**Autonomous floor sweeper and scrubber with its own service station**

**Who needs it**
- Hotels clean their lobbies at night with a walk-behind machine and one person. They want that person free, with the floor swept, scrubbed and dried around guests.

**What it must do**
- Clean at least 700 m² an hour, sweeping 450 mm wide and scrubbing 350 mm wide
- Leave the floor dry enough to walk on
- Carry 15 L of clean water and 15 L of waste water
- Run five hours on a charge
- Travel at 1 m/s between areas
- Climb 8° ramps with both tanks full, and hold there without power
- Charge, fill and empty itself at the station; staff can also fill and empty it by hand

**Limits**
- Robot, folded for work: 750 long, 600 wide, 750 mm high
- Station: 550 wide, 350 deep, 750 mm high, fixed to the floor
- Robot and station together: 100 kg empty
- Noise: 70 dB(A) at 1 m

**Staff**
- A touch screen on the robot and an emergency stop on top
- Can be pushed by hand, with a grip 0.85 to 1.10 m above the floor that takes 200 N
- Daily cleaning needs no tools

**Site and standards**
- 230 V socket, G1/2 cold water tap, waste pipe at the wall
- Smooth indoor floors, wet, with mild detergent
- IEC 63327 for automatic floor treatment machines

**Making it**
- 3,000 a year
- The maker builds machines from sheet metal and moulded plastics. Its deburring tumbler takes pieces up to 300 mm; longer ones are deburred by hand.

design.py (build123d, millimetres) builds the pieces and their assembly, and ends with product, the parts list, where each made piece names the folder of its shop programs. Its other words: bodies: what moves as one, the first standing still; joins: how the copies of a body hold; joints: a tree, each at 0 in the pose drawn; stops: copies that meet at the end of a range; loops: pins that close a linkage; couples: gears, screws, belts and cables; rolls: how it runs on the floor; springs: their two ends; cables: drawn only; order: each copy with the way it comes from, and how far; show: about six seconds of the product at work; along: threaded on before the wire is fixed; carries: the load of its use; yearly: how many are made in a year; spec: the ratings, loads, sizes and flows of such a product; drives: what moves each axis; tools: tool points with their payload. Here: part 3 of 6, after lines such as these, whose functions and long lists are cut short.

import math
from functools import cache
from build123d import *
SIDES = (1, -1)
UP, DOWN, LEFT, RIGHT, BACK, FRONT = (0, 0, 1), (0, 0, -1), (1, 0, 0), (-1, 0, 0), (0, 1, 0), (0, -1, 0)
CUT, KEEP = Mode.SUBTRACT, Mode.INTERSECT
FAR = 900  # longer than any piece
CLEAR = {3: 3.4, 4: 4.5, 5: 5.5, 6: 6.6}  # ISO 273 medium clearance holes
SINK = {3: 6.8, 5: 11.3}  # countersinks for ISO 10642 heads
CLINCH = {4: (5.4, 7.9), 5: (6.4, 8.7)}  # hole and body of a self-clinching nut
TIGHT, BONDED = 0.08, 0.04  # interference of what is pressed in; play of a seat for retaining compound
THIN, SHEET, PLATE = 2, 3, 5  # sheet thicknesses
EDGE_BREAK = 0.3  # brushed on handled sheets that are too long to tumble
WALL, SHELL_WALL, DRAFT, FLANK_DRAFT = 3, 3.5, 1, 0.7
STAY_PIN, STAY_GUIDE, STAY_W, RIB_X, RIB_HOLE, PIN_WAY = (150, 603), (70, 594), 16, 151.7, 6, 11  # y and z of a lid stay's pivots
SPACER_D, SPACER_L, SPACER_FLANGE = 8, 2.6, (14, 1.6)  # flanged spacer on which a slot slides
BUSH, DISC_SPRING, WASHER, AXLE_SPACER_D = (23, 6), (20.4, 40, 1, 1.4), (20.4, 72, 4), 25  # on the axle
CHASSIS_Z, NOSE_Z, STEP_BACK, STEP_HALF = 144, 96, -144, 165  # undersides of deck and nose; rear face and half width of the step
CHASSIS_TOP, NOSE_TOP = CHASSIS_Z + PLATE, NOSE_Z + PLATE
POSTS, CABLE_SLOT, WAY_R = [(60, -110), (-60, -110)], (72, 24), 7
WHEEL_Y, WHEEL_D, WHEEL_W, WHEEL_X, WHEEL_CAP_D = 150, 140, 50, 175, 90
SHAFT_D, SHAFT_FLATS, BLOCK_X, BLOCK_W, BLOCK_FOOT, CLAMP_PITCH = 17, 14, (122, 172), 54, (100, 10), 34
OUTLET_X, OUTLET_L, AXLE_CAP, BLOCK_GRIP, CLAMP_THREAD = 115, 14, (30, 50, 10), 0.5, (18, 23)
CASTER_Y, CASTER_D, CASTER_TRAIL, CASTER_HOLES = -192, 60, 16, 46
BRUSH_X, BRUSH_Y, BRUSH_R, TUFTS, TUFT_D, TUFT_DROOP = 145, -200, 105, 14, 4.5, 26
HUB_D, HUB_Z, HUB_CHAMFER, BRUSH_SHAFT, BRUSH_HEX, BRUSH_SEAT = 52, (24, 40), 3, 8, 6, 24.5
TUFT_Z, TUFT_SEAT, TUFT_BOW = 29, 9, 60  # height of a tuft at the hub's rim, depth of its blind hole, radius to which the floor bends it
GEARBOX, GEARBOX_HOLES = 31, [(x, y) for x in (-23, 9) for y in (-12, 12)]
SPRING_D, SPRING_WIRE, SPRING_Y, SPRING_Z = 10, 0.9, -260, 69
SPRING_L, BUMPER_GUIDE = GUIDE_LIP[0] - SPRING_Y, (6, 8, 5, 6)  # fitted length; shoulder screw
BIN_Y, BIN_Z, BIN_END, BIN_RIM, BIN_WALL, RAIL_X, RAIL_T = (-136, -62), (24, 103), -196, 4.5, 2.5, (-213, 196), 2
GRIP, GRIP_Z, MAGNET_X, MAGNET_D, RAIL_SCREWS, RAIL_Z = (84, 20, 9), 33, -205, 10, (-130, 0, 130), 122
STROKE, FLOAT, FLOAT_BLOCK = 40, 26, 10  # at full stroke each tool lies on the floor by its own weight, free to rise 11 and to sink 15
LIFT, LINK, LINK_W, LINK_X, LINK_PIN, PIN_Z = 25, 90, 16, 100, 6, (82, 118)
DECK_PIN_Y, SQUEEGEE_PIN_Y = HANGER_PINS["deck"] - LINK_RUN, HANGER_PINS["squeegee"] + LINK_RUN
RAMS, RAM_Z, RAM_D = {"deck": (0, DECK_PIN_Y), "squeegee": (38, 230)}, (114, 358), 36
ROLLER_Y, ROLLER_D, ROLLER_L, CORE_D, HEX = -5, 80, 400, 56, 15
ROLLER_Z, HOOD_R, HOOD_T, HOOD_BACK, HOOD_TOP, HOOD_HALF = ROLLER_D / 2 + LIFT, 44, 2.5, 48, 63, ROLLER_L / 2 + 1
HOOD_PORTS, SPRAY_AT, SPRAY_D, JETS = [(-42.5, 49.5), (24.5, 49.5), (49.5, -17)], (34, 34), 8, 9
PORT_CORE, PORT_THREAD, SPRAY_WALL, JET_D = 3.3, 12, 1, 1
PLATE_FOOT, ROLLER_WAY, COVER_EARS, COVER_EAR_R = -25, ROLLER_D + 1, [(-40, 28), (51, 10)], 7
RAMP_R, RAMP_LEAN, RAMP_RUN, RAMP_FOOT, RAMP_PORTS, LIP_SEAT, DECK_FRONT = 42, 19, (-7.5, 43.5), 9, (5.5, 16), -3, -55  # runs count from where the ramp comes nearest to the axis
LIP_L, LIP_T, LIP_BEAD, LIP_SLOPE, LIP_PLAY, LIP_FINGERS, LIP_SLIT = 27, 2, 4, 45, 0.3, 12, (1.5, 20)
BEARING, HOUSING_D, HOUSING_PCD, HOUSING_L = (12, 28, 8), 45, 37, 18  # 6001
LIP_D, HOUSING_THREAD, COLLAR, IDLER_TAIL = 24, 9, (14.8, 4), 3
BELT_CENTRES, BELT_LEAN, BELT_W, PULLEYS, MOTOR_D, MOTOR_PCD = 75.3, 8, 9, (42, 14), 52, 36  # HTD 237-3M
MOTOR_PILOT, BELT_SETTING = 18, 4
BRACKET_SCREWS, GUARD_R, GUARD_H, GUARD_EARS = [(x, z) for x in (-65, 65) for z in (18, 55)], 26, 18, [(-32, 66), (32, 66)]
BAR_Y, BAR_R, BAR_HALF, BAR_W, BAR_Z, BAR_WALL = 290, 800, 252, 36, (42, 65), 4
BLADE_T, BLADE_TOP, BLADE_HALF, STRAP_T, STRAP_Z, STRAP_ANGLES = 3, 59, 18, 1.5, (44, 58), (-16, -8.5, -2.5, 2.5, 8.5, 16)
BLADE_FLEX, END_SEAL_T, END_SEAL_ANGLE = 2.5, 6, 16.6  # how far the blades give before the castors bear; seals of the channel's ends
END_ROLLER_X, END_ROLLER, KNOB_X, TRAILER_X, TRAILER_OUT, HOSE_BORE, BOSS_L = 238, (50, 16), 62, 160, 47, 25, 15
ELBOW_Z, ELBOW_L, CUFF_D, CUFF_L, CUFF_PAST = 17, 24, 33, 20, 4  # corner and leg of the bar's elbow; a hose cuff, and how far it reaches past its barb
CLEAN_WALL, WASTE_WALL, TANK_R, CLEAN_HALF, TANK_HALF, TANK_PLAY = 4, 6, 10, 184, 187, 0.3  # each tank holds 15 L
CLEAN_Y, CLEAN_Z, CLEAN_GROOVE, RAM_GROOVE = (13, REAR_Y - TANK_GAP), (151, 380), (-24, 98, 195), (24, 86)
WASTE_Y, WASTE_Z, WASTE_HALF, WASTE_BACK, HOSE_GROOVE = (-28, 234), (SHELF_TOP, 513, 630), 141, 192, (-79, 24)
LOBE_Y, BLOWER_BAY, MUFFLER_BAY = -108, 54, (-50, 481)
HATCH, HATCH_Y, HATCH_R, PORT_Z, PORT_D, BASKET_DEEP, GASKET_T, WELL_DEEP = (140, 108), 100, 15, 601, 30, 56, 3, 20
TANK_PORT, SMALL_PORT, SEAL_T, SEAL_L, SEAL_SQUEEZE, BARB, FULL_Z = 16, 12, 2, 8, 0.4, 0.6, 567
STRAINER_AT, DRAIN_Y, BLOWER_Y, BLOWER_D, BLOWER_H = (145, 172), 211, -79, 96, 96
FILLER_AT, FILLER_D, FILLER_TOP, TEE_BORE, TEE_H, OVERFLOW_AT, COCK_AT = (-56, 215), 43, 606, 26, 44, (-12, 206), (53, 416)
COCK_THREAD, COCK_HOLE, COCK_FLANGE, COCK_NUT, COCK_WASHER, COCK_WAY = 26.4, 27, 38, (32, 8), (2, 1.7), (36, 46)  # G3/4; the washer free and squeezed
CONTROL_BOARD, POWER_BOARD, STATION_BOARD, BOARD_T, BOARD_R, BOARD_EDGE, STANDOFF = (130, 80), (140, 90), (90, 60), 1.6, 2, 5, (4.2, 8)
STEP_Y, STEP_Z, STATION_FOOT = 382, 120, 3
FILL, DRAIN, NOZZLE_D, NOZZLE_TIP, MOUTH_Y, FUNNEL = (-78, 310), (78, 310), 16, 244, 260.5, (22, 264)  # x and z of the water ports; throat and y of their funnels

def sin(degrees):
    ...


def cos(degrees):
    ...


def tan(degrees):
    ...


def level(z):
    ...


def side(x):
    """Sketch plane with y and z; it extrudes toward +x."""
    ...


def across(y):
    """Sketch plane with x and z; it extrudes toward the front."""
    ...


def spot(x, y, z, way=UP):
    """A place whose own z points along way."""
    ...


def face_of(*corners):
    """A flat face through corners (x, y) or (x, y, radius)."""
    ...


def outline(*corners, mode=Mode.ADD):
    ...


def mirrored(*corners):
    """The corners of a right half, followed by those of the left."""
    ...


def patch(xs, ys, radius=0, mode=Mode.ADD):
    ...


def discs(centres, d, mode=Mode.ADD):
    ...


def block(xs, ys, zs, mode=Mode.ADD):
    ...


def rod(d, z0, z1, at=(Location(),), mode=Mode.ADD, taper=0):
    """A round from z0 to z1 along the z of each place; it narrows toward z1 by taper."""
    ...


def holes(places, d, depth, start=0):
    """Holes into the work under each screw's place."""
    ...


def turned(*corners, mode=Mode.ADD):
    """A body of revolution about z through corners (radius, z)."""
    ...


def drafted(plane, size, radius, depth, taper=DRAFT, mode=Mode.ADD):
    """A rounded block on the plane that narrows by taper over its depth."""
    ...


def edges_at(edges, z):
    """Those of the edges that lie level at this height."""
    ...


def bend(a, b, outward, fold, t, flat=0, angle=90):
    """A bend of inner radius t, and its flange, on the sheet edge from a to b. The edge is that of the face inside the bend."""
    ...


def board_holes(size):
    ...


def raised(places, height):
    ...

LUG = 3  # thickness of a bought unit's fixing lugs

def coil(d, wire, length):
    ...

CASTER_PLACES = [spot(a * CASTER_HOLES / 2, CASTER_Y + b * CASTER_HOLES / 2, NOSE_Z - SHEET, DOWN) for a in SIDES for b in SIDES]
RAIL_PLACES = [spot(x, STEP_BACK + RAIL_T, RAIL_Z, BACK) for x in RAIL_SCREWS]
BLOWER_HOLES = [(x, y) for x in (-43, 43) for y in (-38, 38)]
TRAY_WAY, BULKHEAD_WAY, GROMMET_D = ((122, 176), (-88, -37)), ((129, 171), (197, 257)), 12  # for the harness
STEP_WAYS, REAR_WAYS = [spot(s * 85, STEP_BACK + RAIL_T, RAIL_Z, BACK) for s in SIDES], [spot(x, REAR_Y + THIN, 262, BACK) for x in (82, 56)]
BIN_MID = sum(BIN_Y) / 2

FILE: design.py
def rail_profile():
    """Corners (y, z, radius) of the extrusion that covers the bin and guides its rim."""
    front, rear, roof, ledge = STEP_BACK, BIN_Y[1] + BIN_RIM + 0.5, BIN_Z[1] + 0.4, BIN_Z[1] - BIN_WALL - 0.3
    inner, tips = BIN_Y[0] - BIN_RIM - 0.5, (BIN_Y[0] - 0.7, BIN_Y[1] + 0.7)
    return [(*point, 0.4) for point in [(front, ledge - RAIL_T), (tips[0], ledge - RAIL_T), (tips[0], ledge), (inner, ledge), (inner, roof), (rear, roof), (rear, ledge), (tips[1], ledge), (tips[1], ledge - RAIL_T),
                                        (rear + RAIL_T, ledge - RAIL_T), (rear + RAIL_T, roof + SHEET), (front + RAIL_T, roof + SHEET), (front + RAIL_T, RAIL_Z + 9), (front, RAIL_Z + 9)]]


@cache
def make_bin_rail():
    with BuildPart() as part:
        with BuildSketch(side(RAIL_X[0])):
            outline(*rail_profile())
        extrude(amount=RAIL_X[1] - RAIL_X[0])
        holes(RAIL_PLACES, CLEAR[5], RAIL_T)
        holes(STEP_WAYS, GROMMET_D, RAIL_T)
        rod(MAGNET_D + 0.1, BIN_Z[1], BIN_Z[1] + 5, [Pos(MAGNET_X, BIN_MID)], CUT)
    return part.part


# ---------------------------------------------------------------- Roller deck, about the roller's axis

DECK = Pos(0, ROLLER_Y, ROLLER_Z)
PLATE_X = HOOD_HALF + SHEET


def on_plate(s, points, out=0):
    return [spot(s * (PLATE_X + out), y, z, (s, 0, 0)) for y, z in points]


def ring_of(count, pitch_d, centre=(0, 0), first=0):
    return [(centre[0] + pitch_d / 2 * cos(first + 360 * k / count), centre[1] + pitch_d / 2 * sin(first + 360 * k / count)) for k in range(count)]


HOUSING_HOLES = [Pos(x, y, SHEET) for x, y in ring_of(3, HOUSING_PCD, first=90)]
ENDS = [spot(-HOOD_HALF, 0, 0, RIGHT), spot(PLATE_X, 0, 0, LEFT)]  # drive end, idler end
BELT_PLANE = spot(-PLATE_X, 0, 0, RIGHT) * Rot(0, 0, 180 - BELT_LEAN)  # its y points to the motor
MOTOR_PLACE = BELT_PLANE * Pos(0, BELT_CENTRES)
MOTOR_HOLES = [Pos(x, y) for x, y in ring_of(4, MOTOR_PCD, first=45)]
GUARD_PLACES = [BELT_PLANE * Pos(x, y, THIN) for x, y in GUARD_EARS]
BRACKET_PLACES = [spot(x, HOOD_BACK + SHEET, z, BACK) for x, z in BRACKET_SCREWS]


def hood_profile():
    """Corners (y, z, radius) of the hood's extrusion, with a lobe round each screw port."""
    r, outer, back = HOOD_R, HOOD_R + HOOD_T, HOOD_BACK
    (front_y, front_z), (top_y, top_z), (low_y, low_z) = HOOD_PORTS
    return [(r, low_z - 5.5, 1), (low_y + 4.5, low_z - 5.5, 3), (low_y + 4.5, low_z + 4.5, 3), (back, low_z + 4.5, 1), (back, HOOD_TOP, 1), (r, HOOD_TOP, 1), (r, outer, 1.5),
            (top_y + 4.5, outer, 1), (top_y + 4.5, top_z + 4.5, 3), (top_y - 4.5, top_z + 4.5, 3), (top_y - 4.5, outer, 1),
            (front_y + 4.5, outer, 1), (front_y + 4.5, front_z + 4.5, 3), (front_y - 4.5, front_z + 4.5, 3), (front_y - 4.5, r, 1), (r, r, 3)]


@cache
def make_deck_hood():
    with BuildPart() as part:
        with BuildSketch(side(0)):
            outline(*hood_profile())
            discs(HOOD_PORTS, PORT_CORE, CUT)
        extrude(amount=HOOD_HALF, both=True)
        holes([place for s in SIDES for place in on_plate(s, HOOD_PORTS)], 4, SHEET + PORT_THREAD)
        holes(BRACKET_PLACES, 4, SHEET + 5)
    return part.part


def on_ramp(run, deep=0):
    """y and z of a point so far up the ramp and so deep behind its face."""
    return -(RAMP_R + deep) * cos(RAMP_LEAN) - run * sin(RAMP_LEAN), run * cos(RAMP_LEAN) - (RAMP_R + deep) * sin(RAMP_LEAN)


RAMP_SCREWS, LIP_AT = [on_ramp(run, RAMP_FOOT / 2) for run in RAMP_PORTS], on_ramp(LIP_SEAT, RAMP_FOOT / 2)
LIP_PLACE = Pos(0, *LIP_AT) * Rot(-LIP_SLOPE, 0, 0)


def ramp_section():
    """The ramp's extrusion: a blade on a foot that has two screw ports and the keyhole groove for the lip."""
    (low, top), knee = RAMP_RUN, RAMP_PORTS[-1] + RAMP_FOOT / 2
    corners = [(low, 0, 0.4), (top, 0, 0.4), (top, 1, 0.4), (top - 5, HOOD_T, 2), (knee + 6, HOOD_T, 3), (knee, RAMP_FOOT, 3), (low, RAMP_FOOT, 2)]
    with BuildSketch(mode=Mode.PRIVATE) as section:
        outline(*((*on_ramp(run, deep), radius) for run, deep, radius in corners))
        discs(RAMP_SCREWS, PORT_CORE, CUT)
        discs([LIP_AT], LIP_BEAD + LIP_PLAY, CUT)
        with Locations(LIP_AT):
            Rectangle(LIP_L, LIP_T + LIP_PLAY, -LIP_SLOPE, (Align.MIN, Align.CENTER), CUT)
    return section.sketch


@cache
def make_deck_ramp():
    """The roller throws litter up its face. Lowered, it ends at the bin's sill; raised, it shuts the bin's mouth."""
    with BuildPart() as part:
        extrude(side(0) * ramp_section(), HOOD_HALF, both=True)
        holes([place for s in SIDES for place in on_plate(s, RAMP_SCREWS)], 4, SHEET + PORT_THREAD)
    return part.part


@cache
def make_bin_lip():
    """Its bead lies in the ramp's groove, between the end plates, so it lifts and floats with the roller. Litter folds its fingers back into the bristles."""
    slit, deep = LIP_SLIT
    with BuildPart() as part:
        rod(LIP_BEAD, -HOOD_HALF, HOOD_HALF, [spot(0, 0, 0, LEFT)])
        with BuildSketch(side(0)):
            Rectangle(LIP_L, LIP_T, align=(Align.MIN, Align.CENTER))
        extrude(amount=ROLLER_L / 2, both=True)
        with BuildSketch(), Locations((0, LIP_L)), GridLocations(ROLLER_L / LIP_FINGERS, 0, LIP_FINGERS - 1, 1):
            SlotOverall(2 * deep, slit, rotation=90)
        extrude(amount=LIP_T, both=True, mode=CUT)
    return part.part


def hood_holes():
    discs([SPRAY_AT], SPRAY_D + 0.3, CUT)
    discs(HOOD_PORTS + RAMP_SCREWS, CLEAR[4], CUT)


def plate_front():
    """Corners (y, z, radius) of an end plate's front edge, from the hood down to the ramp's foot."""
    return [(-48, 33, 4), (DECK_FRONT, 26, 4), (DECK_FRONT, -8, 10), (-47, PLATE_FOOT, 4)]


def housing_holes(end):
    rod(LIP_D, 0, SHEET, [end], CUT)
    with Locations(*(end * hole for hole in HOUSING_HOLES)):
        CounterSinkHole(CLEAR[3] / 2, SINK[3] / 2, SHEET, 90)


@cache
def make_drive_plate():
    with BuildPart() as part:
        with BuildSketch(side(-HOOD_HALF)):
            outline(*plate_front(), (56, PLATE_FOOT, 3), (56, 57, 8), (34, 60, 8), (17, 104, 22), (-38, 98, 22), (-48, 60, 10))
            hood_holes()
        extrude(amount=-SHEET)
        housing_holes(ENDS[0])
        with BuildSketch(MOTOR_PLACE):  # slots to tension the belt
            SlotCenterToCenter(BELT_SETTING, MOTOR_PILOT + 0.3, rotation=90)
            with Locations(*MOTOR_HOLES):
                SlotCenterToCenter(BELT_SETTING, CLEAR[4], rotation=90)
        extrude(amount=-SHEET, mode=CUT)
        holes(GUARD_PLACES, 3, THIN + SHEET)
    return part.part


@cache
def make_idler_plate():
    """An arch through which the roller slides out."""
    r, rear, toe = ROLLER_WAY / 2, COVER_EARS[1][0] + COVER_EAR_R, -37
    with BuildPart() as part:
        with BuildSketch(side(HOOD_HALF)):
            outline(*plate_front(), (toe, PLATE_FOOT, 2), (toe, 0), (r, 0), (r, PLATE_FOOT, 3), (rear, PLATE_FOOT, 3), (rear, 57, 8), (-48, 57, 6))
            Circle(r, mode=CUT)
            hood_holes()
            discs(COVER_EARS, 4, CUT)
        extrude(amount=SHEET)
    return part.part


@cache
def make_idler_cover():
    """Two thumb screws hold it; it comes off with its bearings, and the roller follows through the left door."""
    with BuildPart() as part:
        with BuildSketch(side(PLATE_X)):
            Circle(ROLLER_D / 2)
            patch((-FAR, FAR), (-FAR, PLATE_FOOT), mode=CUT)
            for y, z in COVER_EARS:
                SlotCenterPoint((y / 2, z / 2), (y, z), 2 * COVER_EAR_R)
            discs(COVER_EARS, CLEAR[4], CUT)
        extrude(amount=SHEET)
        housing_holes(ENDS[1])
    return part.part


@cache
def make_bearing_housing():
    """Reaches into the roller's core; two 6001 bearings lie between its lip and the end plate."""
    r, seat, deep = HOUSING_D / 2, BEARING[1] / 2, 2 * BEARING[2]
    with BuildPart() as part:
        turned((seat + 0.5, 0), (r - 0.5, 0), (r, -0.5), (r, -HOUSING_L), (LIP_D / 2, -HOUSING_L), (LIP_D / 2, -deep), (seat, -deep), (seat, -0.5))
        holes(HOUSING_HOLES, 2.5, SHEET + HOUSING_L)
        holes(HOUSING_HOLES, 3, SHEET + HOUSING_THREAD)
    return part.part


CLIP_D, CLIP_T, DOG_L, PULLEY_Z, PULLEY_W, PULLEY_FLAT = 9, 1.1, 22, SHEET + 3.5, 11, 5  # DIN 6799 groove; the belt runs 2.3 clear of the motor screws' heads


def roller_shaft(tail, collar):
    """A hexagon in the roller's core, a collar, the seat of both bearings and a groove for the clip."""
    r, deep = BEARING[0] / 2, 2 * BEARING[2]
    with BuildPart() as part:
        turned((0, tail), (r - 0.5, tail), (r, tail - 0.5), (r, CLIP_T + 0.05), (CLIP_D / 2, CLIP_T + 0.05), (CLIP_D / 2, 0), (r, 0), (r, -deep), (COLLAR[0] / 2, -deep), (COLLAR[0] / 2, -deep - collar), (0, -deep - collar))
        with BuildSketch(level(-deep - collar)):
            RegularPolygon(HEX / 2, 6, major_radius=False)
        extrude(amount=-DOG_L)
        if tail > PULLEY_Z:
            block((PULLEY_FLAT, r), (-r, r), (PULLEY_Z, tail), CUT)
    return part.part


@cache
def make_drive_shaft():
    return roller_shaft(PULLEY_Z + PULLEY_W, COLLAR[1])


@cache
def make_idler_shaft():
    return roller_shaft(IDLER_TAIL, COLLAR[1] + SHEET)


@cache
def make_belt_guard():
    centre = Plane((0, BELT_CENTRES / 2, 0))
    with BuildPart() as part:
        drafted(centre, (2 * GUARD_R, BELT_CENTRES + 2 * GUARD_R), GUARD_R - 0.5, GUARD_H)
        fillet(part.edges().group_by(Axis.Z)[-1], 3)
        with BuildSketch(), Locations((0, GUARD_EARS[0][1])):
            SlotCenterToCenter(2 * GUARD_EARS[1][0], 10)
        extrude(amount=THIN)
        drafted(centre, (2 * (GUARD_R - THIN), BELT_CENTRES + 2 * (GUARD_R - THIN)), GUARD_R - THIN - 0.5, GUARD_H - THIN, mode=CUT)
        fillet(edges_at(part.edges(), GUARD_H - THIN), THIN / 2)
        holes([Pos(x, y, THIN) for x, y in GUARD_EARS], CLEAR[3], THIN)
    return part.part


SPRAY_HALF = PLATE_X + 8
JET_PLACES = [spot((k - JETS // 2) * ROLLER_L / JETS, 0, 0, (0, -1, -1)) for k in range(JETS)]


@cache
def make_spray_bar():
    with BuildPart() as part:
        rod(SPRAY_D, -SPRAY_HALF, SPRAY_HALF, [spot(0, 0, 0, LEFT)])
        rod(SPRAY_D - 2 * SPRAY_WALL, -SPRAY_HALF, SPRAY_HALF, [spot(0, 0, 0, LEFT)], CUT)
        rod(JET_D, 0, SPRAY_D, JET_PLACES, CUT)
    return part.part

def float_slot(y, z):
    """The slot in a tool's ear; the raised tool hangs on the block at y, z."""
    with Locations((y, z - FLOAT / 2)):
        RectangleRounded(FLOAT_BLOCK + 0.3, FLOAT_BLOCK + FLOAT, 0.5, mode=CUT)


@cache
def make_deck_bracket():
    half, back, pin_y = LINK_X - 2 * SHEET, HOOD_BACK + SHEET, DECK_PIN_Y - ROLLER_Y
    zs, ear = (PIN_Z[0] - ROLLER_Z - 23, HOOD_TOP), (RAM_Z[0] - ROLLER_Z - FLOAT - 10, RAM_Z[0] - ROLLER_Z + 9)
    with BuildPart() as part:
        with BuildSketch(across(back)):
            outline((-half, zs[0]), (half, zs[0]), (half, zs[1]), (9, zs[1], 3), (9, ear[1]), (1.5 * SHEET, ear[1]), (1.5 * SHEET, ear[0]), (9, ear[0], 1.5), (9, ear[0] - 4, 1.5), (-28, ear[0] - 4, 3), (-28, zs[1], 3), (-half, zs[1]))
            discs(BRACKET_SCREWS, CLEAR[4], CUT)
        extrude(amount=SHEET)
        for s in SIDES:
            bend((s * half, back, zs[0]), (s * half, back, zs[1]), (s, 0, 0), BACK, SHEET)
            with BuildSketch(side(s * LINK_X)):
                outline((back + SHEET, zs[0]), (pin_y + 9, zs[0], 7), (pin_y + 9, zs[1], 7), (back + SHEET, zs[1]))
                discs([(pin_y, z - ROLLER_Z) for z in PIN_Z], 5, CUT)
            extrude(amount=-s * SHEET)
        bend((1.5 * SHEET, back, ear[0]), (1.5 * SHEET, back, ear[1]), RIGHT, BACK, SHEET)
        with BuildSketch(side(-SHEET / 2)):  # ear for the actuator's fork
            outline((back + SHEET, ear[0]), (pin_y + 9, ear[0], 7), (pin_y + 9, ear[1], 7), (back + SHEET, ear[1]))
            float_slot(pin_y, RAM_Z[0] - ROLLER_Z)
        extrude(amount=SHEET)
    return part.part


# ---------------------------------------------------------------- Squeegee

BAR_CENTRE = Pos(0, BAR_Y - BAR_R)


def on_bar(x, z, out=0):
    """A place over the bar's middle line at x, or out behind it."""
    return Pos(*(BAR_CENTRE * Rot(0, 0, -math.degrees(math.asin(x / BAR_R))) * Pos(0, BAR_R + out, z)).position)


def bowed(corners, half_angle, mode=Mode.ADD):
    """Sweeps a section (distance behind the middle line, z) along the bar's bow."""
    section = BAR_CENTRE * Rot(0, 0, -half_angle) * (side(0) * face_of(*((BAR_R + c[0], *c[1:]) for c in corners)))
    revolve(section, Axis(BAR_CENTRE.position, UP), 2 * half_angle, mode=mode)


BLADE_SEAT, HOSE_PLACE = BAR_W / 2 - 0.2, on_bar(0, BAR_Z[1])
KNOB_PLACES, ROLLER_PLACES = ([on_bar(s * x, BAR_Z[1]) for s in SIDES] for x in (KNOB_X, END_ROLLER_X))
TRAILER_PLACES = [on_bar(s * TRAILER_X, BAR_Z[1] - BAR_WALL, TRAILER_OUT) for s in SIDES]
STRAP_PLACES = {s: [BAR_CENTRE * Rot(0, 0, angle) * spot(0, BAR_R + s * (BLADE_SEAT + BLADE_T + STRAP_T), sum(STRAP_Z) / 2, (0, s, 0)) for angle in STRAP_ANGLES] for s in SIDES}


def bar_body(inset=0):
    """The bar's outside or, inset, its suction channel."""
    low, waist, high = BAR_Z[0] - inset, BAR_Z[1] - BAR_WALL, BAR_Z[1] - inset
    lean = (waist - low) * tan(DRAFT)
    flank = lambda half: [(half - inset, low), (half - inset - 2 * lean, high - 1), (half - inset - 2 * lean - 1, high)] if inset else [(half - lean, low), (half, waist), (half - 0.2, high - 1), (half - 1.2, high)]
    with BuildPart() as part:
        bowed(mirrored(*flank(BAR_W / 2)), 20)
        with BuildSketch(across(0)):
            outline(*mirrored(*flank(BAR_HALF)))
        extrude(amount=-FAR, mode=KEEP)
    return part.part


def bar_casting():
    with BuildPart() as channel:
        add(bar_body(BAR_WALL))
        rod(13, 1, -BOSS_L, KNOB_PLACES + ROLLER_PLACES, CUT, 2)
    with BuildPart() as part:
        add(bar_body())
        for place in TRAILER_PLACES:  # ears for the castors
            drafted(Plane(place.position - Vector(0, 13, 0)), (20, 46), 9, BAR_WALL, 3)
        rod(HOSE_BORE + 6.5, -1, 8, [HOSE_PLACE], taper=1.5)
        add(channel.part, mode=CUT)
        rod(HOSE_BORE - 0.6, 8, -BAR_WALL - 0.5, [HOSE_PLACE], CUT, 2)
        rod(4.4, -BOSS_L, -BAR_WALL, KNOB_PLACES + ROLLER_PLACES, CUT, 2)
        rod(3.9, 0, -BAR_WALL, KNOB_PLACES + ROLLER_PLACES, CUT, 2)
    return part.part


@cache
def make_squeegee_bar():
    with BuildPart() as part:
        add(bar_casting())
        rod(HOSE_BORE, -BAR_WALL - 3, 8, [HOSE_PLACE], CUT)
        holes(KNOB_PLACES + ROLLER_PLACES, 6, BOSS_L)
        holes(raised(TRAILER_PLACES, BAR_WALL), 6, BAR_WALL)
        holes(STRAP_PLACES[1] + STRAP_PLACES[-1], 4, 10)
    return part.part


def band(s, out, t, zs):
    """A blade or strap, out from the bar's rear (s 1) or front (s -1) face."""
    with BuildPart() as part:
        bowed([(s * (BLADE_SEAT + out + d), z) for d, z in ((0, zs[0]), (t, zs[0]), (t, zs[1]), (0, zs[1]))], BLADE_HALF)
        holes(STRAP_PLACES[s], CLEAR[4], 6, -1)
    return part.part


NOTCH, NOTCH_ANGLES = (5, 6), range(-15, 16, 3)


@cache
def make_front_blade():
    with BuildPart() as part:
        add(band(-1, 0, BLADE_T, (LIFT, BLADE_TOP)))
        with Locations(*(BAR_CENTRE * Rot(0, 0, angle) * Pos(0, BAR_R - BAR_W / 2, LIFT) for angle in NOTCH_ANGLES)):  # these let the water in
            Box(NOTCH[0], 12, 2 * NOTCH[1], mode=CUT)
    return part.part


@cache
def make_rear_blade():
    return band(1, 0, BLADE_T, (LIFT, BLADE_TOP))


def blade_strap(s):
    with BuildPart() as part:
        add(band(s, BLADE_T, STRAP_T, STRAP_Z))
        chamfer([edge for z in STRAP_Z for edge in edges_at(part.edges(), z)], EDGE_BREAK)
    return part.part


@cache
def make_front_strap():
    return blade_strap(-1)


@cache
def make_rear_strap():
    return blade_strap(1)


END_SEALS = [BAR_CENTRE * Rot(0, 0, -s * END_SEAL_ANGLE) * spot(-END_SEAL_T / 2, BAR_R, 0, LEFT) for s in SIDES]


@cache
def make_end_seal():
    """Shuts the channel between the blades, so that the air comes in through the front blade's notches."""
    channel, roof = BAR_W / 2 - BAR_WALL, BAR_Z[1] - BAR_WALL
    with BuildPart() as part:
        with BuildSketch():
            outline(*mirrored((BLADE_SEAT, LIFT + BLADE_FLEX), (BLADE_SEAT, BAR_Z[0]), (channel, BAR_Z[0]), (channel - 0.8, roof, 1.5)))
        extrude(amount=END_SEAL_T)
    return part.part


@cache
def make_squeegee_carrier():
    """The knobs sit in open slots, so that the bar breaks away when it catches."""
    half, top, (ram_x, ram_y) = LINK_X - 2 * SHEET, BAR_Z[1] + SHEET, RAMS["squeegee"]
    ys, rear, root, knob_y = (SQUEEGEE_PIN_Y - 12, SQUEEGEE_PIN_Y + 12), BAR_Y + 14, ram_x - 1.5 * SHEET, KNOB_PLACES[0].position.Y
    with BuildPart() as part:
        with BuildSketch(level(BAR_Z[1])):
            outline(*mirrored((half, ys[0]), (half, ys[1]), (half - 5, ys[1], 2), (half - 5, rear, 10), (20, rear, 5), (20, BAR_Y - 20, 10)),
                    (-20, ys[0], 8), (0, ram_y - 10, 6), (root, ram_y - 10), (root, ram_y + 10), (root - 4, ram_y + 10, 1.5), (root - 4, ys[0], 1.5))
            with Locations(*((s * KNOB_X, knob_y + 15) for s in SIDES)):
                SlotCenterToCenter(30, CLEAR[6], rotation=90, mode=CUT)
        extrude(amount=SHEET)
        for s in SIDES:
            bend((s * half, ys[0], top), (s * half, ys[1], top), (s, 0, 0), UP, SHEET)
            with BuildSketch(side(s * LINK_X)):
                outline((ys[0], top + SHEET), (ys[1], top + SHEET), (ys[1], PIN_Z[1] + 9, 10), (ys[0], PIN_Z[1] + 9, 10))
                discs([(SQUEEGEE_PIN_Y, z) for z in PIN_Z], 5, CUT)
            extrude(amount=-s * SHEET)
        bend((root, ram_y - 10, top), (root, ram_y + 10, top), LEFT, UP, SHEET)
        with BuildSketch(side(ram_x - SHEET / 2)):
            outline((ram_y - 10, top + SHEET), (ram_y + 10, top + SHEET), (ram_y + 10, RAM_Z[0] + 9, 7), (ram_y - 10, RAM_Z[0] + 9, 7))
            float_slot(ram_y, RAM_Z[0])
        extrude(amount=SHEET)
    return part.part


@cache
def make_float_block():
    """Slides in a tool's ear, between the cheeks of the actuator's fork."""
    with BuildPart() as part:
        with BuildSketch():
            RectangleRounded(FLOAT_BLOCK, FLOAT_BLOCK, 1)
            Circle(LINK_PIN / 2 + 0.05, mode=CUT)
        extrude(amount=SHEET)
    return part.part


@cache
def make_end_roller():
    r, h = END_ROLLER[0] / 2, END_ROLLER[1]
    with BuildPart() as part:
        turned((4.25, 0), (6.8, 0), (7.1, h - 3, 1), (r - 3.3, h - 3, 1), (r - 3, 1), (r, 1), (r - 0.3, h, 3), (4.1, h))
    return part.part


# ---------------------------------------------------------------- Side brushes and wheel caps

TUFT_PLACES = [Rot(0, 0, 360 * k / TUFTS) * Pos(HUB_D / 2, 0, TUFT_Z) * Rot(0, 90 + TUFT_DROOP, 0) for k in range(TUFTS)]


@cache
def make_brush_hub():
    """A solid block, so that each tuft's anchor wire bites at the bottom of a blind hole."""
    r, (low, high) = HUB_D / 2, HUB_Z
    with BuildPart() as part:
        turned((0, low), (r, low), (r, high - HUB_CHAMFER), (r - HUB_CHAMFER, high), (0, high))
        with BuildSketch():
            RegularPolygon(BRUSH_HEX / 2 + 0.05, 6, major_radius=False)
        extrude(amount=high, mode=CUT)
        holes(TUFT_PLACES, TUFT_D, TUFT_SEAT, -2)
    return part.part


CAP_HOLES = [Pos(x, y, 2.5) for x, y in ring_of(3, WHEEL_CAP_D - 14, first=90)]


@cache
def make_wheel_cap():
    r = WHEEL_CAP_D / 2
    with BuildPart() as part:
        turned((r - 14, 0, 2), (r, 0), (r - 0.1, 2.5, 1), (r - 13, 2.5, 2), (r - 18, 5.5, 6), (0, 5.5), (0, 3), (r - 19, 3, 4))
        holes(CAP_HOLES, CLEAR[3], 2.5)
    return part.part


# ---------------------------------------------------------------- Tanks

@cache
def clean_tank_body(inset=0):
    """Grooves in front and behind leave room for the actuators, the hoses and the drain valve."""
    front, rear, half = CLEAN_Y[0] + inset, CLEAN_Y[1] - inset, CLEAN_HALF - inset
    right, left, groove = CLEAN_GROOVE[0] - inset, CLEAN_GROOVE[1] + inset, CLEAN_GROOVE[2] - inset
    ram_half, ram_rear = RAM_GROOVE[0] + inset, RAM_GROOVE[1] + inset
    outer, inner, corner = TANK_R + 2 - inset, TANK_R + inset, 66 - inset
    with BuildPart() as part:
        with BuildSketch(level(CLEAN_Z[0] + inset)):
            outline((ram_half, ram_rear, inner), (ram_half, front, outer), (half, front, outer), (half, rear, corner), (left, rear, outer), (left, groove, inner), (right, groove, inner), (right, rear, outer),
                    (-half, rear, corner), (-half, front, outer), (-ram_half, front, outer), (-ram_half, ram_rear, inner))
        extrude(amount=CLEAN_Z[1] - CLEAN_Z[0] - 2 * inset)
        fillet(part.edges().group_by(Axis.Z)[0] + part.edges().group_by(Axis.Z)[-1], TANK_R - inset)
    return part.part


FILL_PLACE, STRAINER_PLACE = spot(FILL[0], CLEAN_Y[1], FILL[1], BACK), spot(STRAINER_AT[0], CLEAN_Y[0], STRAINER_AT[1], FRONT)
TEE_PLACE, COCK_PLACE = spot(*FILLER_AT, CLEAN_Z[1]), spot(COCK_AT[0], WASTE_Y[1], COCK_AT[1], BACK)
DRAIN_PLACE, INLET_PLACE, OUTLET_PLACE = spot(DRAIN[0], DRAIN_Y, WASTE_Z[0], DOWN), spot(0, WASTE_BACK, PORT_Z, BACK), spot(0, WASTE_Y[0], PORT_Z, FRONT)
LEVEL_PLACES = [spot(-55, CLEAN_Y[0], CLEAN_Z[0] + 20, FRONT), spot(90, LOBE_Y, FULL_Z, FRONT)]
CLEAN_PORTS = [(FILL_PLACE, PORT_D), (TEE_PLACE, PORT_D), (STRAINER_PLACE, SMALL_PORT), (LEVEL_PLACES[0], SMALL_PORT)]
WASTE_PORTS = [(DRAIN_PLACE, TANK_PORT), (LEVEL_PLACES[1], SMALL_PORT), (INLET_PLACE, PORT_D), (OUTLET_PLACE, PORT_D)]


@cache
def make_clean_tank():
    with BuildPart() as part:
        add(clean_tank_body())
        add(clean_tank_body(CLEAN_WALL), mode=CUT)
        for place, d in CLEAN_PORTS:
            holes([place], d + 2 * SEAL_T, CLEAN_WALL + 1)
    return part.part


@cache
def waste_tank_body():
    """Two lobes reach forward beside the blower, the left one over its muffler."""
    (front, rear), (low, shoulder, top), (right, left) = WASTE_Y, WASTE_Z, HOSE_GROOVE
    with BuildPart() as part:
        with BuildSketch(level(low)):
            outline(*mirrored((TANK_HALF - 42, rear), (TANK_HALF, rear - 42), (TANK_HALF, LOBE_Y)), (right, rear), (right, WASTE_BACK), (left, WASTE_BACK), (left, rear))
        extrude(amount=shoulder - low)
        with BuildSketch(level(shoulder)):
            outline(*mirrored((WASTE_HALF, LOBE_Y), (WASTE_HALF, 82), (WASTE_HALF - 36, WASTE_BACK)))
        extrude(amount=top - shoulder)
        block((-BLOWER_BAY, BLOWER_BAY), (LOBE_Y, front), (low, top), CUT)
        block((BLOWER_BAY, TANK_HALF), (LOBE_Y, MUFFLER_BAY[0]), (low, MUFFLER_BAY[1]), CUT)
        fillet(part.edges(), TANK_R)
    return part.part


@cache
def make_waste_tank():
    with BuildPart() as part:
        add(waste_tank_body())
        add(waste_tank_body().solid().offset_3d([], -WASTE_WALL), mode=CUT)
        for place, d in WASTE_PORTS:
            holes([place], d + 2 * SEAL_T, WASTE_WALL + 1)
        holes([COCK_PLACE], COCK_HOLE, WASTE_WALL + 1)
        with BuildSketch(level(WASTE_Z[2])), Locations((0, HATCH_Y)):
            RectangleRounded(*HATCH, HATCH_R)
        extrude(amount=-WASTE_WALL - 1, mode=CUT)
    return part.part


HATCH_PLACE = Pos(0, HATCH_Y, WASTE_Z[2])
BASKET, BASKET_INLET = [v - 2 for v in HATCH], spot(0, HATCH[1] / 2, PORT_Z - WASTE_Z[2], BACK)


def grown(size, by):
    return tuple(v + 2 * by for v in size)


@cache
def make_basket():
    """Hangs in the waste tank's hatch and strains what the hose brings."""
    with BuildPart() as part:
        drafted(level(THIN), BASKET, HATCH_R, -BASKET_DEEP)
        with BuildSketch():
            RectangleRounded(*grown(HATCH, 4), HATCH_R + 4)
        extrude(amount=THIN)
        drafted(level(THIN), grown(BASKET, -THIN), HATCH_R - THIN, THIN - BASKET_DEEP, mode=CUT)
        fillet(edges_at(part.edges(Select.LAST), THIN), WALL / 2)  # clears the round under the tank lid
        with BuildSketch(level(THIN - BASKET_DEEP)), GridLocations(6, 22, 20, 4):
            SlotOverall(18, 2, rotation=90)
        extrude(amount=THIN, mode=CUT)
        holes([BASKET_INLET], PORT_D + 4, 8)
    return part.part


@cache
def make_tank_gasket():
    with BuildPart() as part:
        with BuildSketch():
            RectangleRounded(*grown(HATCH, 16), HATCH_R + 16)
            RectangleRounded(*grown(HATCH, 6), HATCH_R + 6, mode=CUT)
        extrude(amount=GASKET_T)
    return part.part


@cache
def make_tank_lid():
    """The vacuum draws it down onto the basket's rim, which squeezes the foam by a third; its skirt centres it."""
    floor = GASKET_T + WALL - WELL_DEEP
    with BuildPart() as part:
        with BuildSketch(level(GASKET_T)):
            RectangleRounded(*grown(HATCH, 17), HATCH_R + 17)
        extrude(amount=WALL)
        drafted(level(GASKET_T), grown(BASKET, -THIN - 0.4), HATCH_R - THIN, -WELL_DEEP)
        fillet(edges_at(part.edges(Select.LAST), GASKET_T), WALL / 2)
        drafted(level(GASKET_T + WALL), grown(BASKET, -THIN - 0.4 - WALL), HATCH_R - THIN - WALL, -WELL_DEEP, mode=CUT)
        fillet(edges_at(part.edges(Select.LAST), GASKET_T + WALL) + edges_at(part.edges(), floor - WALL), 1.5 * WALL)
        fillet(edges_at(part.edges(), floor), WALL / 2)
        for s in SIDES:  # ribs to lift it by
            drafted(Plane((s * 45, 0, floor - 1)), (WALL, 70), 0, WELL_DEEP + 1)
            fillet(edges_at(part.edges(Select.LAST), floor), WALL / 4)
    return part.part


FILLER_PLACE = TEE_PLACE * Pos(0, 0, SEAL_T + TEE_H)
FILLER_H = FILLER_TOP - FILLER_PLACE.position.Z


def filler_side(inset=0):
    """Corners (radius, z) of the filler from its nose to its mouth."""
    seat = (TEE_BORE + TIGHT) / 2
    return [(r - inset, z) for r, z in ((9, -TEE_H), (9.5, -17), (seat - 0.1, -11), (seat, 0), (FILLER_D / 2, FILLER_H))]


@cache
def make_filler():
    """For filling by hand, under the lid; its nose reaches past the tee's overflow."""
    with BuildPart() as part:
        turned(*filler_side(), *filler_side(THIN)[::-1])
    return part.part


# ---------------------------------------------------------------- Circuit boards

def socket_row(names, y, pitch):
    return {name: ((k - (len(names) - 1) / 2) * pitch, y) for k, name in enumerate(names)}


CONTROL_SOCKETS = {**socket_row(["computer", "wheel driver", "supply", "blower", "waste level", "stop", "light", "battery", "clean level"], 34, 12),
                   **socket_row(["right flank", "sensor hub", "right bump", "left bump", "front cliff", "rear cliff", "dock link", "left flank"], -34, 13),
                   "contactor": (-59, 0), "roller": (59, 0), "ribbon": (44, -6)}
POWER_SOCKETS = {**socket_row(["supply", "right brush", "left brush", "drain valve", "water valve", "pump"], -38, 19), "deck lift": (63, -2), "squeegee lift": (63, 18), "ribbon": (0, 34)}
STATION_BOARD_SOCKETS = {**socket_row(["supply", "drain pump", "inlet valve", "marker"], -23, 17), **socket_row(["charger", "dock link", "home", "button"], 24, 17)}


def bare_board(size):
    with BuildPart() as part:
        with BuildSketch():
            RectangleRounded(*size, BOARD_R)
            discs(board_holes(size), 3.2, CUT)
        extrude(amount=BOARD_T)
    return part.part


@cache
def make_control_board():
    return bare_board(CONTROL_BOARD)


@cache
def make_power_board():
    return bare_board(POWER_BOARD)


@cache
def make_station_board():
    return bare_board(STATION_BOARD)


@cache
def make_bumper_spring():
    return coil(SPRING_D, SPRING_WIRE, SPRING_L)


# ---------------------------------------------------------------- Standard parts

HEADS = {"ISO7380": {3: (5.7, 1.65), 4: (7.6, 2.2), 5: (9.5, 2.75)}, "ISO4762": {4: (7, 4), 5: (8.5, 5), 6: (10, 6)}, "ISO7045": {3: (5.6, 2.4)}, "TAPPING": {2.9: (5.5, 2.4), 3.9: (7.4, 3.2), 4.8: (9.1, 4)}}


@cache
def make_screw(standard, d, length):
    with BuildPart() as part:
        tip = [(0, -length), (0.1 * d, -length), (d / 2, 0.8 * d - length)] if standard == "TAPPING" else [(0, -length), (0.38 * d, -length), (d / 2, 0.12 * d - length)]
        if standard == "ISO10642":
            turned(*tip, (d / 2, -0.62 * d), (1.12 * d, 0), (0, 0))
        elif standard == "THUMB":
            turned(*tip, (d / 2, 0), (d, 0), (d, 3), (2 * d, 3), (2 * d, 7, 1), (0, 7))
            rod(2, 3, 7, [Pos(x, y) for x, y in ring_of(12, 4 * d + 1)], CUT)
        else:
            across_head, high = HEADS[standard][d]
            crown = [(across_head / 2, high, 0.1 * d)] if standard == "ISO4762" else [(across_head / 2, 0.2 * high), (0.3 * across_head, high)]
            turned(*tip, (d / 2, 0), (across_head / 2, 0), *crown, (0, high))
            with BuildSketch(level(high)):
                RegularPolygon(0.32 * d, 6, major_radius=False)
            extrude(amount=-high / 2, mode=CUT)
    return part.part


@cache
def make_shoulder_screw(d, length, thread, tail):
    """Its origin is the step that bears on the work."""
    with BuildPart() as part:
        turned((0, -tail), (thread / 2, -tail), (thread / 2, 0), (d / 2 - 0.02, 0), (d / 2 - 0.02, length), (0.83 * d, length), (0.83 * d, length + 0.6 * d, 0.5), (0, length + 0.6 * d))
    return part.part


@cache
def make_sleeve(bore, d, length, flange_d=0, flange_t=0):
    """Bushes, rings, spacers and other plain round parts; a flange stands on z = 0."""
    with BuildPart() as part:
        rod(d, flange_t, length)
        if flange_d:
            rod(flange_d, 0, flange_t)
        if bore:
            rod(bore, 0, length, mode=CUT)
    return part.part


@cache
def make_foot():
    with BuildPart() as part:
        turned((0, 0), (10, 0), (8.4, -STATION_FOOT), (0, -STATION_FOOT))
    return part.part


@cache
def make_hexagon(flats, height, bore, stud=0):
    with BuildPart() as part:
        with BuildSketch():
            RegularPolygon(flats / 2, 6, major_radius=False)
        extrude(amount=height)
        rod(bore, max(height - 10, 0), height, mode=CUT)
        if stud:
            rod(bore, 0, -stud)
    return part.part


@cache
def make_lock_nut(d):
    flats, height, overall = {5: (8, 4.7, 6.2), 6: (10, 5.2, 7)}[d]
    with BuildPart() as part:
        with BuildSketch():
            RegularPolygon(flats / 2, 6, major_radius=False)
        extrude(amount=height)
        rod(0.94 * flats, height, overall, taper=20)
        rod(d, 0, overall, mode=CUT)
    return part.part


@cache
def make_clinch_nut(d):
    shank, outside = CLINCH[d]
    with BuildPart() as part:
        turned((d / 2, 2), (outside / 2, 2), (outside / 2, 0), (shank / 2, 0), (shank / 2, -0.9), (d / 2, -0.9))
    return part.part


@cache
def make_disc_spring():
    """Drawn as fitted; it is 2.3 high when free."""
    bore, outside, t, high = DISC_SPRING
    with BuildPart() as part:
        turned((bore / 2, 0), (bore / 2 + 0.5, 0), (outside / 2, high - t), (outside / 2, high), (outside / 2 - 0.5, high), (bore / 2, t))
    return part.part


@cache
def make_stay_pin():
    """Its split tip snaps through the lid's rib, on whose face its origin lies."""
    r, barb, catch, shoulder = RIB_HOLE / 2 - 0.05, RIB_HOLE / 2 + 0.4, -WALL - 0.1, SPACER_D / 2
    with BuildPart() as part:
        turned((0, 4.3), (shoulder + 1.2, 4.3), (shoulder + 1.2, 2.8), (shoulder, 2.8), (shoulder, 0), (r, 0), (r, catch), (barb, catch), (barb, catch - 0.5), (r - 0.6, catch - 3), (0, catch - 3))
        block((-0.7, 0.7), (-barb, barb), (0, catch - 3), CUT)
    return part.part


@cache
def make_edge_guard(size, t):
    """A strip laid round an opening in a sheet; its flange stands on z = 0."""
    with BuildPart() as part:
        for by, height, mode in ((1.5, 1, Mode.ADD), (TIGHT / 2, t + 1, Mode.ADD), (-1, t + 1, CUT)):
            with BuildSketch():
                RectangleRounded(*grown(size, by), WAY_R + by)
            extrude(amount=height, mode=mode)
    return part.part


@cache
def make_clip(groove, outside, t):
    with BuildPart() as part:
        with BuildSketch():
            Circle(outside / 2)
            Circle(groove / 2, mode=CUT)
            outline((0, 0), (outside, -0.8 * outside), (outside, 0.8 * outside), mode=CUT)
        extrude(amount=t)
    return part.part


@cache
def make_clevis_pin(d, grip, groove, clip_t):
    """With a groove for a DIN 6799 clip."""
    r, head, end = d / 2 - 0.02, 0.8 * d, -grip - clip_t - 0.05
    with BuildPart() as part:
        turned((0, d / 3), (head, d / 3), (head, 0), (r, 0), (r, -grip), (groove / 2, -grip), (groove / 2, end), (r, end), (r, -grip - 2.6, 0.5), (0, -grip - 2.6))
    return part.part


# ---------------------------------------------------------------- Bought drives

@cache
def make_hub_stator():
    """Axle, wound stator and brake; the origin is the middle of the wheel's inner face. The lead leaves forward, and the lever behind frees the brake."""
    outlet = OUTLET_X - WHEEL_X
    with BuildPart() as part:
        turned((0, outlet - 6), (SHAFT_D / 2, outlet - 6), (SHAFT_D / 2, 13), (24, 13), (24, 16), (44, 16), (44, 12), (49.5, 12), (49.5, 36), (44, 36), (44, 32), (24, 32), (24, 35), (SHAFT_D / 2, 35), (SHAFT_D / 2, 44), (0, 44))
        for s in SIDES:
            block((-9, 9), (s * SHAFT_FLATS / 2, s * 9), (outlet - 6, BLOCK_X[1] - WHEEL_X), CUT)
        rod(11, 0, OUTLET_L, [spot(0, 0, outlet, RIGHT)])
        block((0, WHEEL_D / 2 + 4), (-5, 5), (-2.5, -0.5))
    return part.part


@cache
def make_hub_rotor():
    """Shell with its magnet ring and the seats of two sealed bearings."""
    bore = SHAFT_D / 2 + 0.04
    with BuildPart() as part:
        turned((bore, 0), (58, 0, 2), (58, WHEEL_W, 2), (0, WHEEL_W), (0, 45), (bore, 45), (bore, 35.2), (20, 35.2), (20, 40), (50, 40), (50, 6), (20, 6), (20, 12.8), (bore, 12.8))
        holes([Pos(0, 0, WHEEL_W) * hole for hole in CAP_HOLES], 3, 9.5)
    return part.part


@cache
def make_tyre():
    with BuildPart() as part:
        turned((58, 2), (WHEEL_D / 2, 2, 7), (WHEEL_D / 2, WHEEL_W - 2, 7), (58, WHEEL_W - 2))
    return part.part


TRAILER_STEM = BAR_WALL + 8
CASTERS = {"main": (NOSE_Z, CASTER_D, 22, CASTER_TRAIL), "trailer": (BAR_Z[1] - BAR_WALL - LIFT - BLADE_FLEX, 25, 10, 9)}  # height, wheel, its width, trail


@cache
def make_caster_mount(kind):
    """Plate or stem with the king pin; the origin is the mounting face."""
    d = CASTERS[kind][1]
    with BuildPart() as part:
        turned((0, 0), (0.3 * d, 0), (0.3 * d, -SHEET), (0.12 * d, -SHEET), (0.12 * d, -0.25 * d), (0.2 * d, -0.25 * d), (0.2 * d, -0.3 * d), (0, -0.3 * d))
        if kind == "main":
            block(*[(-CASTER_HOLES / 2 - 7, CASTER_HOLES / 2 + 7)] * 2, (-SHEET, 0))
            holes([Pos(0, -CASTER_Y, -NOSE_Z) * place for place in CASTER_PLACES], CLEAR[5], SHEET)
        else:
            rod(6, 0, TRAILER_STEM)
    return part.part


@cache
def make_caster_fork(kind):
    height, d, wide, trail = CASTERS[kind]
    axle, under, leg = d / 2 - height, -0.25 * d + 0.1, wide / 2 + 0.3
    with BuildPart() as part:
        rod(0.76 * d, -SHEET - 0.1, under)
        for s in SIDES:
            with BuildSketch(side(s * leg)):
                outline((-0.25 * d, under + 1), (trail - 0.12 * d, axle - 0.14 * d, 0.1 * d), (trail + 0.14 * d, axle - 0.14 * d, 0.1 * d), (0.26 * d, under + 1))
            extrude(amount=s * d / 20)
        rod(d / 7, -leg, leg, [spot(0, trail, axle, LEFT)])
        rod(0.24 * d + 0.1, 0, under, mode=CUT)
    return part.part


@cache
def make_caster_wheel(kind):
    _, d, wide, _ = CASTERS[kind]
    with BuildPart() as part:
        turned((d / 14 + 0.05, -wide / 2), (d / 2, -wide / 2, wide / 4), (d / 2, wide / 2, wide / 4), (d / 14 + 0.05, wide / 2))
    return part.part


GEARBOX_Z = NOSE_Z - GEARBOX


@cache
def make_brush_motor():
    """Worm gearbox round the output shaft, with the motor lying toward the robot's middle; its screws pass through it from below."""
    with BuildPart() as part:
        with BuildSketch(level(GEARBOX_Z)):
            patch((-31, 15), (-18, 18), 5)
        extrude(amount=GEARBOX)
        rod(GEARBOX - 2, 30, 88, [spot(0, 0, NOSE_Z - GEARBOX / 2 - 1, RIGHT)])
        rod(BRUSH_SHAFT + 0.08, GEARBOX_Z, GEARBOX_Z + 6, mode=CUT)
        rod(16.4, GEARBOX_Z + 6, GEARBOX_Z + 16.2, mode=CUT)
        rod(CLEAR[4], GEARBOX_Z, NOSE_Z, [Pos(x, y) for x, y in GEARBOX_HOLES], CUT)
    return part.part


@cache
def make_brush_spindle():
    with BuildPart() as part:
        rod(BRUSH_SHAFT, HUB_Z[1], GEARBOX_Z + 7)
        rod(16, GEARBOX_Z + 6.1, GEARBOX_Z + 16.1)
        with BuildSketch(level(BRUSH_SEAT)):
            RegularPolygon(BRUSH_HEX / 2, 6, major_radius=False)
        extrude(amount=HUB_Z[1] - BRUSH_SEAT)
        rod(4, BRUSH_SEAT, BRUSH_SEAT + 11, mode=CUT)
    return part.part


@cache
def make_tuft():
    """Bristles folded over an anchor wire that bites into the hub."""
    d, floor = TUFT_D + TIGHT, Vector(-sin(TUFT_DROOP), 0, cos(TUFT_DROOP))
    knee, reach = Vector(0, 0, (TUFT_Z - d / 2) / sin(TUFT_DROOP)), TUFT_BOW * tan(TUFT_DROOP / 2)
    with BuildPart() as part:
        with BuildLine() as path:
            Line((0, 0, -TUFT_SEAT), (0, 0, knee.Z - reach))
            TangentArc((0, 0, knee.Z - reach), knee + floor * reach, tangent=UP)
            Line(knee + floor * reach, knee + floor * (BRUSH_R - HUB_D / 2 - knee.Z * cos(TUFT_DROOP)))
        with BuildSketch(level(-TUFT_SEAT)):
            Circle(d / 2)
        sweep(path=path.line)
    return part.part


@cache
def make_roller_motor():
    """Its face bears on the inside of the drive plate."""
    with BuildPart() as part:
        turned((4.04, 2), (MOTOR_PILOT / 2, 2), (MOTOR_PILOT / 2, 0), (MOTOR_D / 2, 0, 1), (MOTOR_D / 2, -108, 3), (0, -108), (0, -80), (14.3, -80), (14.3, -12), (4.04, -12))
        holes(MOTOR_HOLES, 4, 8)
    return part.part


@cache
def make_roller_rotor():
    with BuildPart() as part:
        turned((0, PULLEY_Z + PULLEY_W), (4, PULLEY_Z + PULLEY_W), (4, -12.1), (14, -12.1), (14, -79.9), (0, -79.9))
        block((3, 4), (-4, 4), (PULLEY_Z, 20), CUT)
    return part.part


def pitch_r(teeth):
    return teeth * 3 / math.pi / 2


@cache
def make_pulley(teeth, bore, flat, flanges):
    """3M pulley with a D bore. The motor's has two flanges and keeps the belt in line; the roller's has the inner one only, so that the belt slips on."""
    d = 2 * (pitch_r(teeth) - 0.4)
    with BuildPart() as part:
        rod(d, 0, PULLEY_W)
        rod(d + 5, 0, 0.8, [Pos(0, 0, k * (PULLEY_W - 0.8)) for k in range(flanges)])
        with BuildSketch():
            Circle(bore / 2)
            patch((flat, bore), (-bore, bore), mode=CUT)
        extrude(amount=PULLEY_W, mode=CUT)
    return part.part


@cache
def make_belt():
    def loop(out):
        big, small = (pitch_r(teeth) - 0.4 + out for teeth in PULLEYS)
        rise = (big - small) / BELT_CENTRES
        run = math.sqrt(1 - rise**2)
        a, b = ([Vector(s * r * run, y + r * rise) for s in SIDES] for r, y in ((big, 0), (small, BELT_CENTRES)))
        return Face(Wire([Edge.make_three_point_arc(a[1], (0, -big), a[0]), Edge.make_line(a[0], b[0]), Edge.make_three_point_arc(b[0], (0, BELT_CENTRES + small), b[1]), Edge.make_line(b[1], a[1])]))
    with BuildPart() as part:
        extrude(loop(1.5), BELT_W, dir=UP)
        extrude(loop(0), BELT_W, dir=UP, mode=CUT)
    return part.part


@cache
def make_roller():
    """Each end of the core clears a bearing housing and has a hexagon socket."""
    half, dog = ROLLER_L / 2, HOOD_HALF - 2 * BEARING[2] - COLLAR[1]
    with BuildPart() as part:
        with BuildSketch(level(-half)) as section:
            Circle(CORE_D / 2)
            with PolarLocations((CORE_D / 2 - 2 + ROLLER_D / 2 - 0.2) / 2, 8):
                Rectangle(ROLLER_D / 2 - 0.2 - CORE_D / 2 + 2, 7)
        add(Solid.extrude_linear_with_rotation(section.sketch.face(), (0, 0, -half), (0, 0, ROLLER_L), 90))
        for s in SIDES:
            rod(HOUSING_D + 3, s * half, s * (dog + 0.3), mode=CUT)
            with BuildSketch(level(s * half)):
                RegularPolygon(HEX / 2 + 0.1, 6, major_radius=False)
            extrude(amount=-s * (half - dog + DOG_L + 1), mode=CUT)
    return part.part


def fork_end(z, way, deep):
    """A forked end, 20 across, for a 6 mm pin along x at z."""
    block((-SHEET / 2 - 0.3, SHEET / 2 + 0.3), (-11, 11), (z - way * deep, z + way * 10), CUT)
    rod(LINK_PIN + 0.05, -11, 11, [spot(0, 0, z, LEFT)], CUT)


@cache
def make_ram_case():
    low, top = CHASSIS_TOP + 8, RAM_Z[1]
    with BuildPart() as part:
        turned((10.05, low), (RAM_D / 2, low, 2), (RAM_D / 2, top - 21, 2), (10, top - 21), (10, top + 8, 2), (0, top + 8), (0, low + 86), (13.2, low + 86), (13.2, low + 26), (10.05, low + 26))
        fork_end(top, 1, 19)
    return part.part


@cache
def make_ram_rod():
    low, nut = RAM_Z[0] - 8, CHASSIS_TOP + 8 + 26 + STROKE
    with BuildPart() as part:
        turned((0, low), (10, low, 2), (10, nut), (13.1, nut), (13.1, nut + 60 - STROKE), (0, nut + 60 - STROKE))
        fork_end(RAM_Z[0], -1, FLOAT + 11)
    return part.part


def lugs(points, d=CLEAR[4]):
    """Fixing lugs of a bought unit that stands on z = 0."""
    with BuildSketch(mode=Mode.PRIVATE) as sketch:
        patch(*((min(p[i] for p in points) - 6, max(p[i] for p in points) + 6) for i in (0, 1)), 4)
        discs(points, d, CUT)
    extrude(sketch.sketch, LUG)


@cache
def make_blower():
    r = BLOWER_D / 2
    with BuildPart() as part:
        lugs(BLOWER_HOLES)
        turned((0, LUG), (r - 8, LUG), (r - 8, 40), (r, 44), (r, BLOWER_H - 6, 6), (19, BLOWER_H), (15, BLOWER_H), (15, BLOWER_H - 12), (r - 4, BLOWER_H - 14), (r - 4, 50), (4.04, 50), (4.04, 38), (14.3, 38), (14.3, 10), (0, 10))
        rod(30, r - 6, r + 22, [spot(0, 0, 66, LEFT)])
        rod(24, r - 8, r + 22, [spot(0, 0, 66, LEFT)], CUT)
    return part.part


@cache
def make_impeller():
    with BuildPart() as part:
        turned((0, 10.1), (14, 10.1), (14, 37.9), (4, 37.9), (4, 54), (40, 54), (40, 56), (4, 62), (0, 70))
        with Locations((0, 0, 55)), PolarLocations(26, 9):
            Box(26, 1.2, 20, rotation=(0, 0, 35), align=(Align.CENTER, Align.CENTER, Align.MIN))
    return part.part


# ---------------------------------------------------------------- Bought air and water parts

SPRAY_SEAT, PLUG_TIP, INLET_L, ELBOW_LEG = (SPRAY_D - TIGHT) / 2, -SEAL_L - 3, 54, spot(0, 0, ELBOW_Z, (0, -1, 1))


def plug(d):
    """Corners (radius, z) of a barbed spigot that goes through a port seal; its shoulder is at z = 0."""
    return (d / 2 - 0.6, PLUG_TIP), (d / 2 + BARB, -SEAL_L - 0.2), (d / 2, -SEAL_L - 0.2), (d / 2, 0)


@cache
def make_port_seal(d):
    """Drawn as sold: the spigot squeezes its wall by a sixth."""
    return make_sleeve(d - 2 * SEAL_SQUEEZE, d + 2 * SEAL_T + TIGHT, SEAL_L, d + 4 * SEAL_T, SEAL_T)


@cache
def make_level_sensor():
    with BuildPart() as part:
        turned((0, PLUG_TIP), *plug(SMALL_PORT), (9, 0), (9, 8), (0, 8))
    return part.part
